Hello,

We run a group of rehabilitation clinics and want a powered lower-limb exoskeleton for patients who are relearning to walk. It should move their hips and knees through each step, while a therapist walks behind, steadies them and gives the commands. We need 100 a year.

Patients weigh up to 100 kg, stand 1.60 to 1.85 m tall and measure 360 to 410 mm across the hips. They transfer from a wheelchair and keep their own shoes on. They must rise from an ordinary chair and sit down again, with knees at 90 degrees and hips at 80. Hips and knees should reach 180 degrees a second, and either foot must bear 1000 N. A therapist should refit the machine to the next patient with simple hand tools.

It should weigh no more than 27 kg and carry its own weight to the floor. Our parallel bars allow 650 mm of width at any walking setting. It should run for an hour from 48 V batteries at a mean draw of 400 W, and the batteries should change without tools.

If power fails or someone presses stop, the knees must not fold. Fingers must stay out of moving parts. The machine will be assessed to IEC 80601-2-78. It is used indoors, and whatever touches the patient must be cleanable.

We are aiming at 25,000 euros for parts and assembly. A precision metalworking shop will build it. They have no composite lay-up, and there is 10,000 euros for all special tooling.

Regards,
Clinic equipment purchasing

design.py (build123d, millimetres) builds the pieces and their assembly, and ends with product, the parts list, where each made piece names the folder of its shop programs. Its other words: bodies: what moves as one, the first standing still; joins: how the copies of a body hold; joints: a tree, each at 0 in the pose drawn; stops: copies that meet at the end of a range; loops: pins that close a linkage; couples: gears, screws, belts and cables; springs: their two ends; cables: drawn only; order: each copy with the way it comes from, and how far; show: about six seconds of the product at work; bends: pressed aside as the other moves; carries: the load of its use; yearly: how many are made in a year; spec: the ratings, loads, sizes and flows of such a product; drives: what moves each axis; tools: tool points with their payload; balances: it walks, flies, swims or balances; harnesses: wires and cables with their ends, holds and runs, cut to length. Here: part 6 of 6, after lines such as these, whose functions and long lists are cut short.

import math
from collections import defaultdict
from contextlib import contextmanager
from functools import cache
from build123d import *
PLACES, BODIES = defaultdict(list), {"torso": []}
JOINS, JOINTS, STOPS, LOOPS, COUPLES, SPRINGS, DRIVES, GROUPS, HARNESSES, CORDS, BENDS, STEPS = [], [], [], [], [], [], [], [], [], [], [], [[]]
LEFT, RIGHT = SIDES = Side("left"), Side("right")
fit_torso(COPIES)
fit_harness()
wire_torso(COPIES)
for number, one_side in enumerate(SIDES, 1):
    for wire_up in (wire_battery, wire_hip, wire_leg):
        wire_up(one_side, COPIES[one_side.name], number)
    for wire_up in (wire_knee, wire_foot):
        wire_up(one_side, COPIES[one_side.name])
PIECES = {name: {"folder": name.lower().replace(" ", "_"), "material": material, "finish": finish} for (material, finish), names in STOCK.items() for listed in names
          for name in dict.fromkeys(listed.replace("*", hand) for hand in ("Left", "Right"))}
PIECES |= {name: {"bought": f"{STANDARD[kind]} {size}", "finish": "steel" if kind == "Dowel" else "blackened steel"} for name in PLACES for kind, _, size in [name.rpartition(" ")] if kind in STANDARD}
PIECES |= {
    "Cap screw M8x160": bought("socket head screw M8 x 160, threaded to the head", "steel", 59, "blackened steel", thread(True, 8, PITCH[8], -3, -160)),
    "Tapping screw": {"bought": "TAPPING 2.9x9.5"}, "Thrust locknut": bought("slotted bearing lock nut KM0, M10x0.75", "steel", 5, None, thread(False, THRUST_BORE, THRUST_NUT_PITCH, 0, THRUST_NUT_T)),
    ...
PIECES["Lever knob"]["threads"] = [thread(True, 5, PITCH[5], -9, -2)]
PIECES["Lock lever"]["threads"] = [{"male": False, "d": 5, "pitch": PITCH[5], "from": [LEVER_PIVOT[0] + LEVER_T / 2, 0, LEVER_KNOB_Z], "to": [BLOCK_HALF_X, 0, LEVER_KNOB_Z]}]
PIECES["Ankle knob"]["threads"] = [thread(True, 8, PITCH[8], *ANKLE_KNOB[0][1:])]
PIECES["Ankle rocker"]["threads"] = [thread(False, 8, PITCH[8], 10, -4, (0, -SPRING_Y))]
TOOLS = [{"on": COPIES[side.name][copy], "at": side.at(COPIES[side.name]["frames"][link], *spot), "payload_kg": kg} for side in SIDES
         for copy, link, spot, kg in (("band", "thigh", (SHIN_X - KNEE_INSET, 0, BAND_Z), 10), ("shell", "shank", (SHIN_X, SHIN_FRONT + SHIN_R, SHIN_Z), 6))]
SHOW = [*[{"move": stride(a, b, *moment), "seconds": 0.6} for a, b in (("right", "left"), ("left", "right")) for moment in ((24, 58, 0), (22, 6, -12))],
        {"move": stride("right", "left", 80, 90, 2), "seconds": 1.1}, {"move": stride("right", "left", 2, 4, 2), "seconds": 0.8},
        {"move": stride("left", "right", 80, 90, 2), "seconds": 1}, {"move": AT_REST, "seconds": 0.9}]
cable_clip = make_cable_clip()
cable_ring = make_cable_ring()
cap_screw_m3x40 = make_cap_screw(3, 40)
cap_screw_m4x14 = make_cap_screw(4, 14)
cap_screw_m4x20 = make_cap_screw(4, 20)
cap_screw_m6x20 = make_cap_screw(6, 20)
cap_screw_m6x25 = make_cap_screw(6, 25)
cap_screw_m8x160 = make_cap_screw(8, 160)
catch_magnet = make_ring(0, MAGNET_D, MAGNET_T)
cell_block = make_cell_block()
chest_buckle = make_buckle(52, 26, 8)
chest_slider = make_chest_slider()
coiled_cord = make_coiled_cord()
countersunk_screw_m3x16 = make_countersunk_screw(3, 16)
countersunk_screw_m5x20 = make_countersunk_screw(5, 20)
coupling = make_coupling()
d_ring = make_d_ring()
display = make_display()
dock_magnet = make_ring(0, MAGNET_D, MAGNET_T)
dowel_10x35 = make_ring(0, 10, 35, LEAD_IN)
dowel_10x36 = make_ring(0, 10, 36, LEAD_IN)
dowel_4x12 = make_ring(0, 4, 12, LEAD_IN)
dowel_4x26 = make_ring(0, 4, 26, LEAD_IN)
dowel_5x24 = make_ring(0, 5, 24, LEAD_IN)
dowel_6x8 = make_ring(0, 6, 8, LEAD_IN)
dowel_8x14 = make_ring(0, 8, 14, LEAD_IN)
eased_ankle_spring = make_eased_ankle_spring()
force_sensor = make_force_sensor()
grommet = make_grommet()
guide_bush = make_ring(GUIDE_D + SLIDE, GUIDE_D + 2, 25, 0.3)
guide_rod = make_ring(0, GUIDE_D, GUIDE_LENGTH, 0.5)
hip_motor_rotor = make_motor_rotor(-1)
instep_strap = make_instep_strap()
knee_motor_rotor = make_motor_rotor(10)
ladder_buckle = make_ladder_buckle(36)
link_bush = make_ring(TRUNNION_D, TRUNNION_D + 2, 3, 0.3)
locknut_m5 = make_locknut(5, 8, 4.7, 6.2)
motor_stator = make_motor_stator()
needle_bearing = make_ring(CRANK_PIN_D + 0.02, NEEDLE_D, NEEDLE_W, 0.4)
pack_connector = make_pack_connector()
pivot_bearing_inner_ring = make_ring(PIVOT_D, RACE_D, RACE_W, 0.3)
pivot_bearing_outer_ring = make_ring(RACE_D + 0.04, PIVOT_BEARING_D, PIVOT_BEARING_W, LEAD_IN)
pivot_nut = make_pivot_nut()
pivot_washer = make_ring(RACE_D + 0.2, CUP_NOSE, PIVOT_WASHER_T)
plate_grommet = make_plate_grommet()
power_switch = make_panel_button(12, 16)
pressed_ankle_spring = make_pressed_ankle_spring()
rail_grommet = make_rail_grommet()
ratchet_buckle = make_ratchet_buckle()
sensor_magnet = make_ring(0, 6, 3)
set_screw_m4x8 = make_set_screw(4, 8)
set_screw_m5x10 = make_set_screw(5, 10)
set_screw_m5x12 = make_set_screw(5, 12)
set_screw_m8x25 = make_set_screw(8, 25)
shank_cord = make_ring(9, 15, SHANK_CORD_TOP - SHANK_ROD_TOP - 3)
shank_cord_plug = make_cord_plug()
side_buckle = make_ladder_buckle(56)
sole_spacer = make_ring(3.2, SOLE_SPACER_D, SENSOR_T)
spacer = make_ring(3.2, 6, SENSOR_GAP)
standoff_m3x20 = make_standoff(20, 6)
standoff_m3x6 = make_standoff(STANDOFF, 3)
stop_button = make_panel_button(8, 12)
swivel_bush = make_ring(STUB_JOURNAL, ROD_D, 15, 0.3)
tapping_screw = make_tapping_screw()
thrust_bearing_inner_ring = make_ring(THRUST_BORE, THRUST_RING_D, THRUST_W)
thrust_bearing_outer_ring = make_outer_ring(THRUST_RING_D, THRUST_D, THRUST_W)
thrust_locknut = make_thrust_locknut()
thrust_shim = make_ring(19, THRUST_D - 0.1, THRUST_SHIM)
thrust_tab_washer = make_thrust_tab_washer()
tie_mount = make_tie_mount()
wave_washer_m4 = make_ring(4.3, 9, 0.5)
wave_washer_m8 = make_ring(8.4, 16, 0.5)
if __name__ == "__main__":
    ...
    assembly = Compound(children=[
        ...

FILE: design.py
        *[place * cable_clip for place in PLACES["Cable clip"]],  # Cable clip
        *[place * cable_ring for place in PLACES["Cable ring"]],  # Cable ring
        *[place * cap_screw_m3x40 for place in PLACES["Cap screw M3x40"]],  # Cap screw M3x40
        *[place * cap_screw_m4x14 for place in PLACES["Cap screw M4x14"]],  # Cap screw M4x14
        *[place * cap_screw_m4x20 for place in PLACES["Cap screw M4x20"]],  # Cap screw M4x20
        *[place * cap_screw_m6x20 for place in PLACES["Cap screw M6x20"]],  # Cap screw M6x20
        *[place * cap_screw_m6x25 for place in PLACES["Cap screw M6x25"]],  # Cap screw M6x25
        *[place * cap_screw_m8x160 for place in PLACES["Cap screw M8x160"]],  # Cap screw M8x160
        *[place * catch_magnet for place in PLACES["Catch magnet"]],  # Catch magnet
        *[place * cell_block for place in PLACES["Cell block"]],  # Cell block
        *[place * chest_buckle for place in PLACES["Chest buckle"]],  # Chest buckle
        *[place * chest_slider for place in PLACES["Chest slider"]],  # Chest slider
        *[place * coiled_cord for place in PLACES["Coiled cord"]],  # Coiled cord
        *[place * countersunk_screw_m3x16 for place in PLACES["Countersunk screw M3x16"]],  # Countersunk screw M3x16
        *[place * countersunk_screw_m5x20 for place in PLACES["Countersunk screw M5x20"]],  # Countersunk screw M5x20
        *[place * coupling for place in PLACES["Coupling"]],  # Coupling
        *[place * d_ring for place in PLACES["D-ring"]],  # D-ring
        *[place * display for place in PLACES["Display"]],  # Display
        *[place * dock_magnet for place in PLACES["Dock magnet"]],  # Dock magnet
        *[place * dowel_10x35 for place in PLACES["Dowel 10x35"]],  # Dowel 10x35
        *[place * dowel_10x36 for place in PLACES["Dowel 10x36"]],  # Dowel 10x36
        *[place * dowel_4x12 for place in PLACES["Dowel 4x12"]],  # Dowel 4x12
        *[place * dowel_4x26 for place in PLACES["Dowel 4x26"]],  # Dowel 4x26
        *[place * dowel_5x24 for place in PLACES["Dowel 5x24"]],  # Dowel 5x24
        *[place * dowel_6x8 for place in PLACES["Dowel 6x8"]],  # Dowel 6x8
        *[place * dowel_8x14 for place in PLACES["Dowel 8x14"]],  # Dowel 8x14
        *[place * eased_ankle_spring for place in PLACES["Eased ankle spring"]],  # Eased ankle spring
        *[place * force_sensor for place in PLACES["Force sensor"]],  # Force sensor
        *[place * grommet for place in PLACES["Grommet"]],  # Grommet
        *[place * guide_bush for place in PLACES["Guide bush"]],  # Guide bush
        *[place * guide_rod for place in PLACES["Guide rod"]],  # Guide rod
        *[place * hip_motor_rotor for place in PLACES["Hip motor rotor"]],  # Hip motor rotor
        *[place * instep_strap for place in PLACES["Instep strap"]],  # Instep strap
        *[place * knee_motor_rotor for place in PLACES["Knee motor rotor"]],  # Knee motor rotor
        *[place * ladder_buckle for place in PLACES["Ladder buckle"]],  # Ladder buckle
        *[place * link_bush for place in PLACES["Link bush"]],  # Link bush
        *[place * locknut_m5 for place in PLACES["Locknut M5"]],  # Locknut M5
        *[place * motor_stator for place in PLACES["Motor stator"]],  # Motor stator

        *[place * needle_bearing for place in PLACES["Needle bearing"]],  # Needle bearing
        *[place * pack_connector for place in PLACES["Pack connector"]],  # Pack connector
        *[place * pivot_bearing_inner_ring for place in PLACES["Pivot bearing inner ring"]],  # Pivot bearing inner ring
        *[place * pivot_bearing_outer_ring for place in PLACES["Pivot bearing outer ring"]],  # Pivot bearing outer ring
        *[place * pivot_nut for place in PLACES["Pivot nut"]],  # Pivot nut
        *[place * pivot_washer for place in PLACES["Pivot washer"]],  # Pivot washer
        *[place * plate_grommet for place in PLACES["Plate grommet"]],  # Plate grommet
        *[place * power_switch for place in PLACES["Power switch"]],  # Power switch
        *[place * pressed_ankle_spring for place in PLACES["Pressed ankle spring"]],  # Pressed ankle spring
        *[place * rail_grommet for place in PLACES["Rail grommet"]],  # Rail grommet
        *[place * ratchet_buckle for place in PLACES["Ratchet buckle"]],  # Ratchet buckle
        *[place * sensor_magnet for place in PLACES["Sensor magnet"]],  # Sensor magnet
        *[place * set_screw_m4x8 for place in PLACES["Set screw M4x8"]],  # Set screw M4x8
        *[place * set_screw_m5x10 for place in PLACES["Set screw M5x10"]],  # Set screw M5x10
        *[place * set_screw_m5x12 for place in PLACES["Set screw M5x12"]],  # Set screw M5x12
        *[place * set_screw_m8x25 for place in PLACES["Set screw M8x25"]],  # Set screw M8x25
        *[place * shank_cord for place in PLACES["Shank cord"]],  # Shank cord
        *[place * shank_cord_plug for place in PLACES["Shank cord plug"]],  # Shank cord plug
        *[place * side_buckle for place in PLACES["Side buckle"]],  # Side buckle
        *[place * sole_spacer for place in PLACES["Sole spacer"]],  # Sole spacer
        *[place * spacer for place in PLACES["Spacer"]],  # Spacer
        *[place * standoff_m3x20 for place in PLACES["Standoff M3x20"]],  # Standoff M3x20
        *[place * standoff_m3x6 for place in PLACES["Standoff M3x6"]],  # Standoff M3x6
        *[place * stop_button for place in PLACES["Stop button"]],  # Stop button
        *[place * swivel_bush for place in PLACES["Swivel bush"]],  # Swivel bush
        *[place * tapping_screw for place in PLACES["Tapping screw"]],  # Tapping screw
        *[place * thrust_bearing_inner_ring for place in PLACES["Thrust bearing inner ring"]],  # Thrust bearing inner ring
        *[place * thrust_bearing_outer_ring for place in PLACES["Thrust bearing outer ring"]],  # Thrust bearing outer ring
        *[place * thrust_locknut for place in PLACES["Thrust locknut"]],  # Thrust locknut
        *[place * thrust_shim for place in PLACES["Thrust shim"]],  # Thrust shim
        *[place * thrust_tab_washer for place in PLACES["Thrust tab washer"]],  # Thrust tab washer
        *[place * tie_mount for place in PLACES["Tie mount"]],  # Tie mount
        *[place * wave_washer_m4 for place in PLACES["Wave washer M4"]],  # Wave washer M4
        *[place * wave_washer_m8 for place in PLACES["Wave washer M8"]],  # Wave washer M8
    ])

product = {
    "name": "Lower-limb rehabilitation exoskeleton", "yearly": 100, "pieces": PIECES, "bodies": BODIES, "joins": JOINS,
    "joints": sorted(JOINTS, key=lambda joint: list(BODIES).index(joint["on"])), "stops": STOPS, "loops": LOOPS, "couples": COUPLES, "springs": SPRINGS, "drives": DRIVES,
    "cables": CORDS, "bends": BENDS, "harnesses": HARNESSES, "order": GROUPS + STEPS[0], "show": SHOW, "tools": TOOLS,
    "balances": True,  # it walks; the wearer keeps the balance with a cane or walker, and empty it is stored seated
    "carries": [{"on": ["Left foot plate-1"], "newtons": 1000}],  # a wearer of 100 kg on one leg
    "spec": {"grams": 27000, "volts": 48, "watts": 400, "run_hours": 1},
}
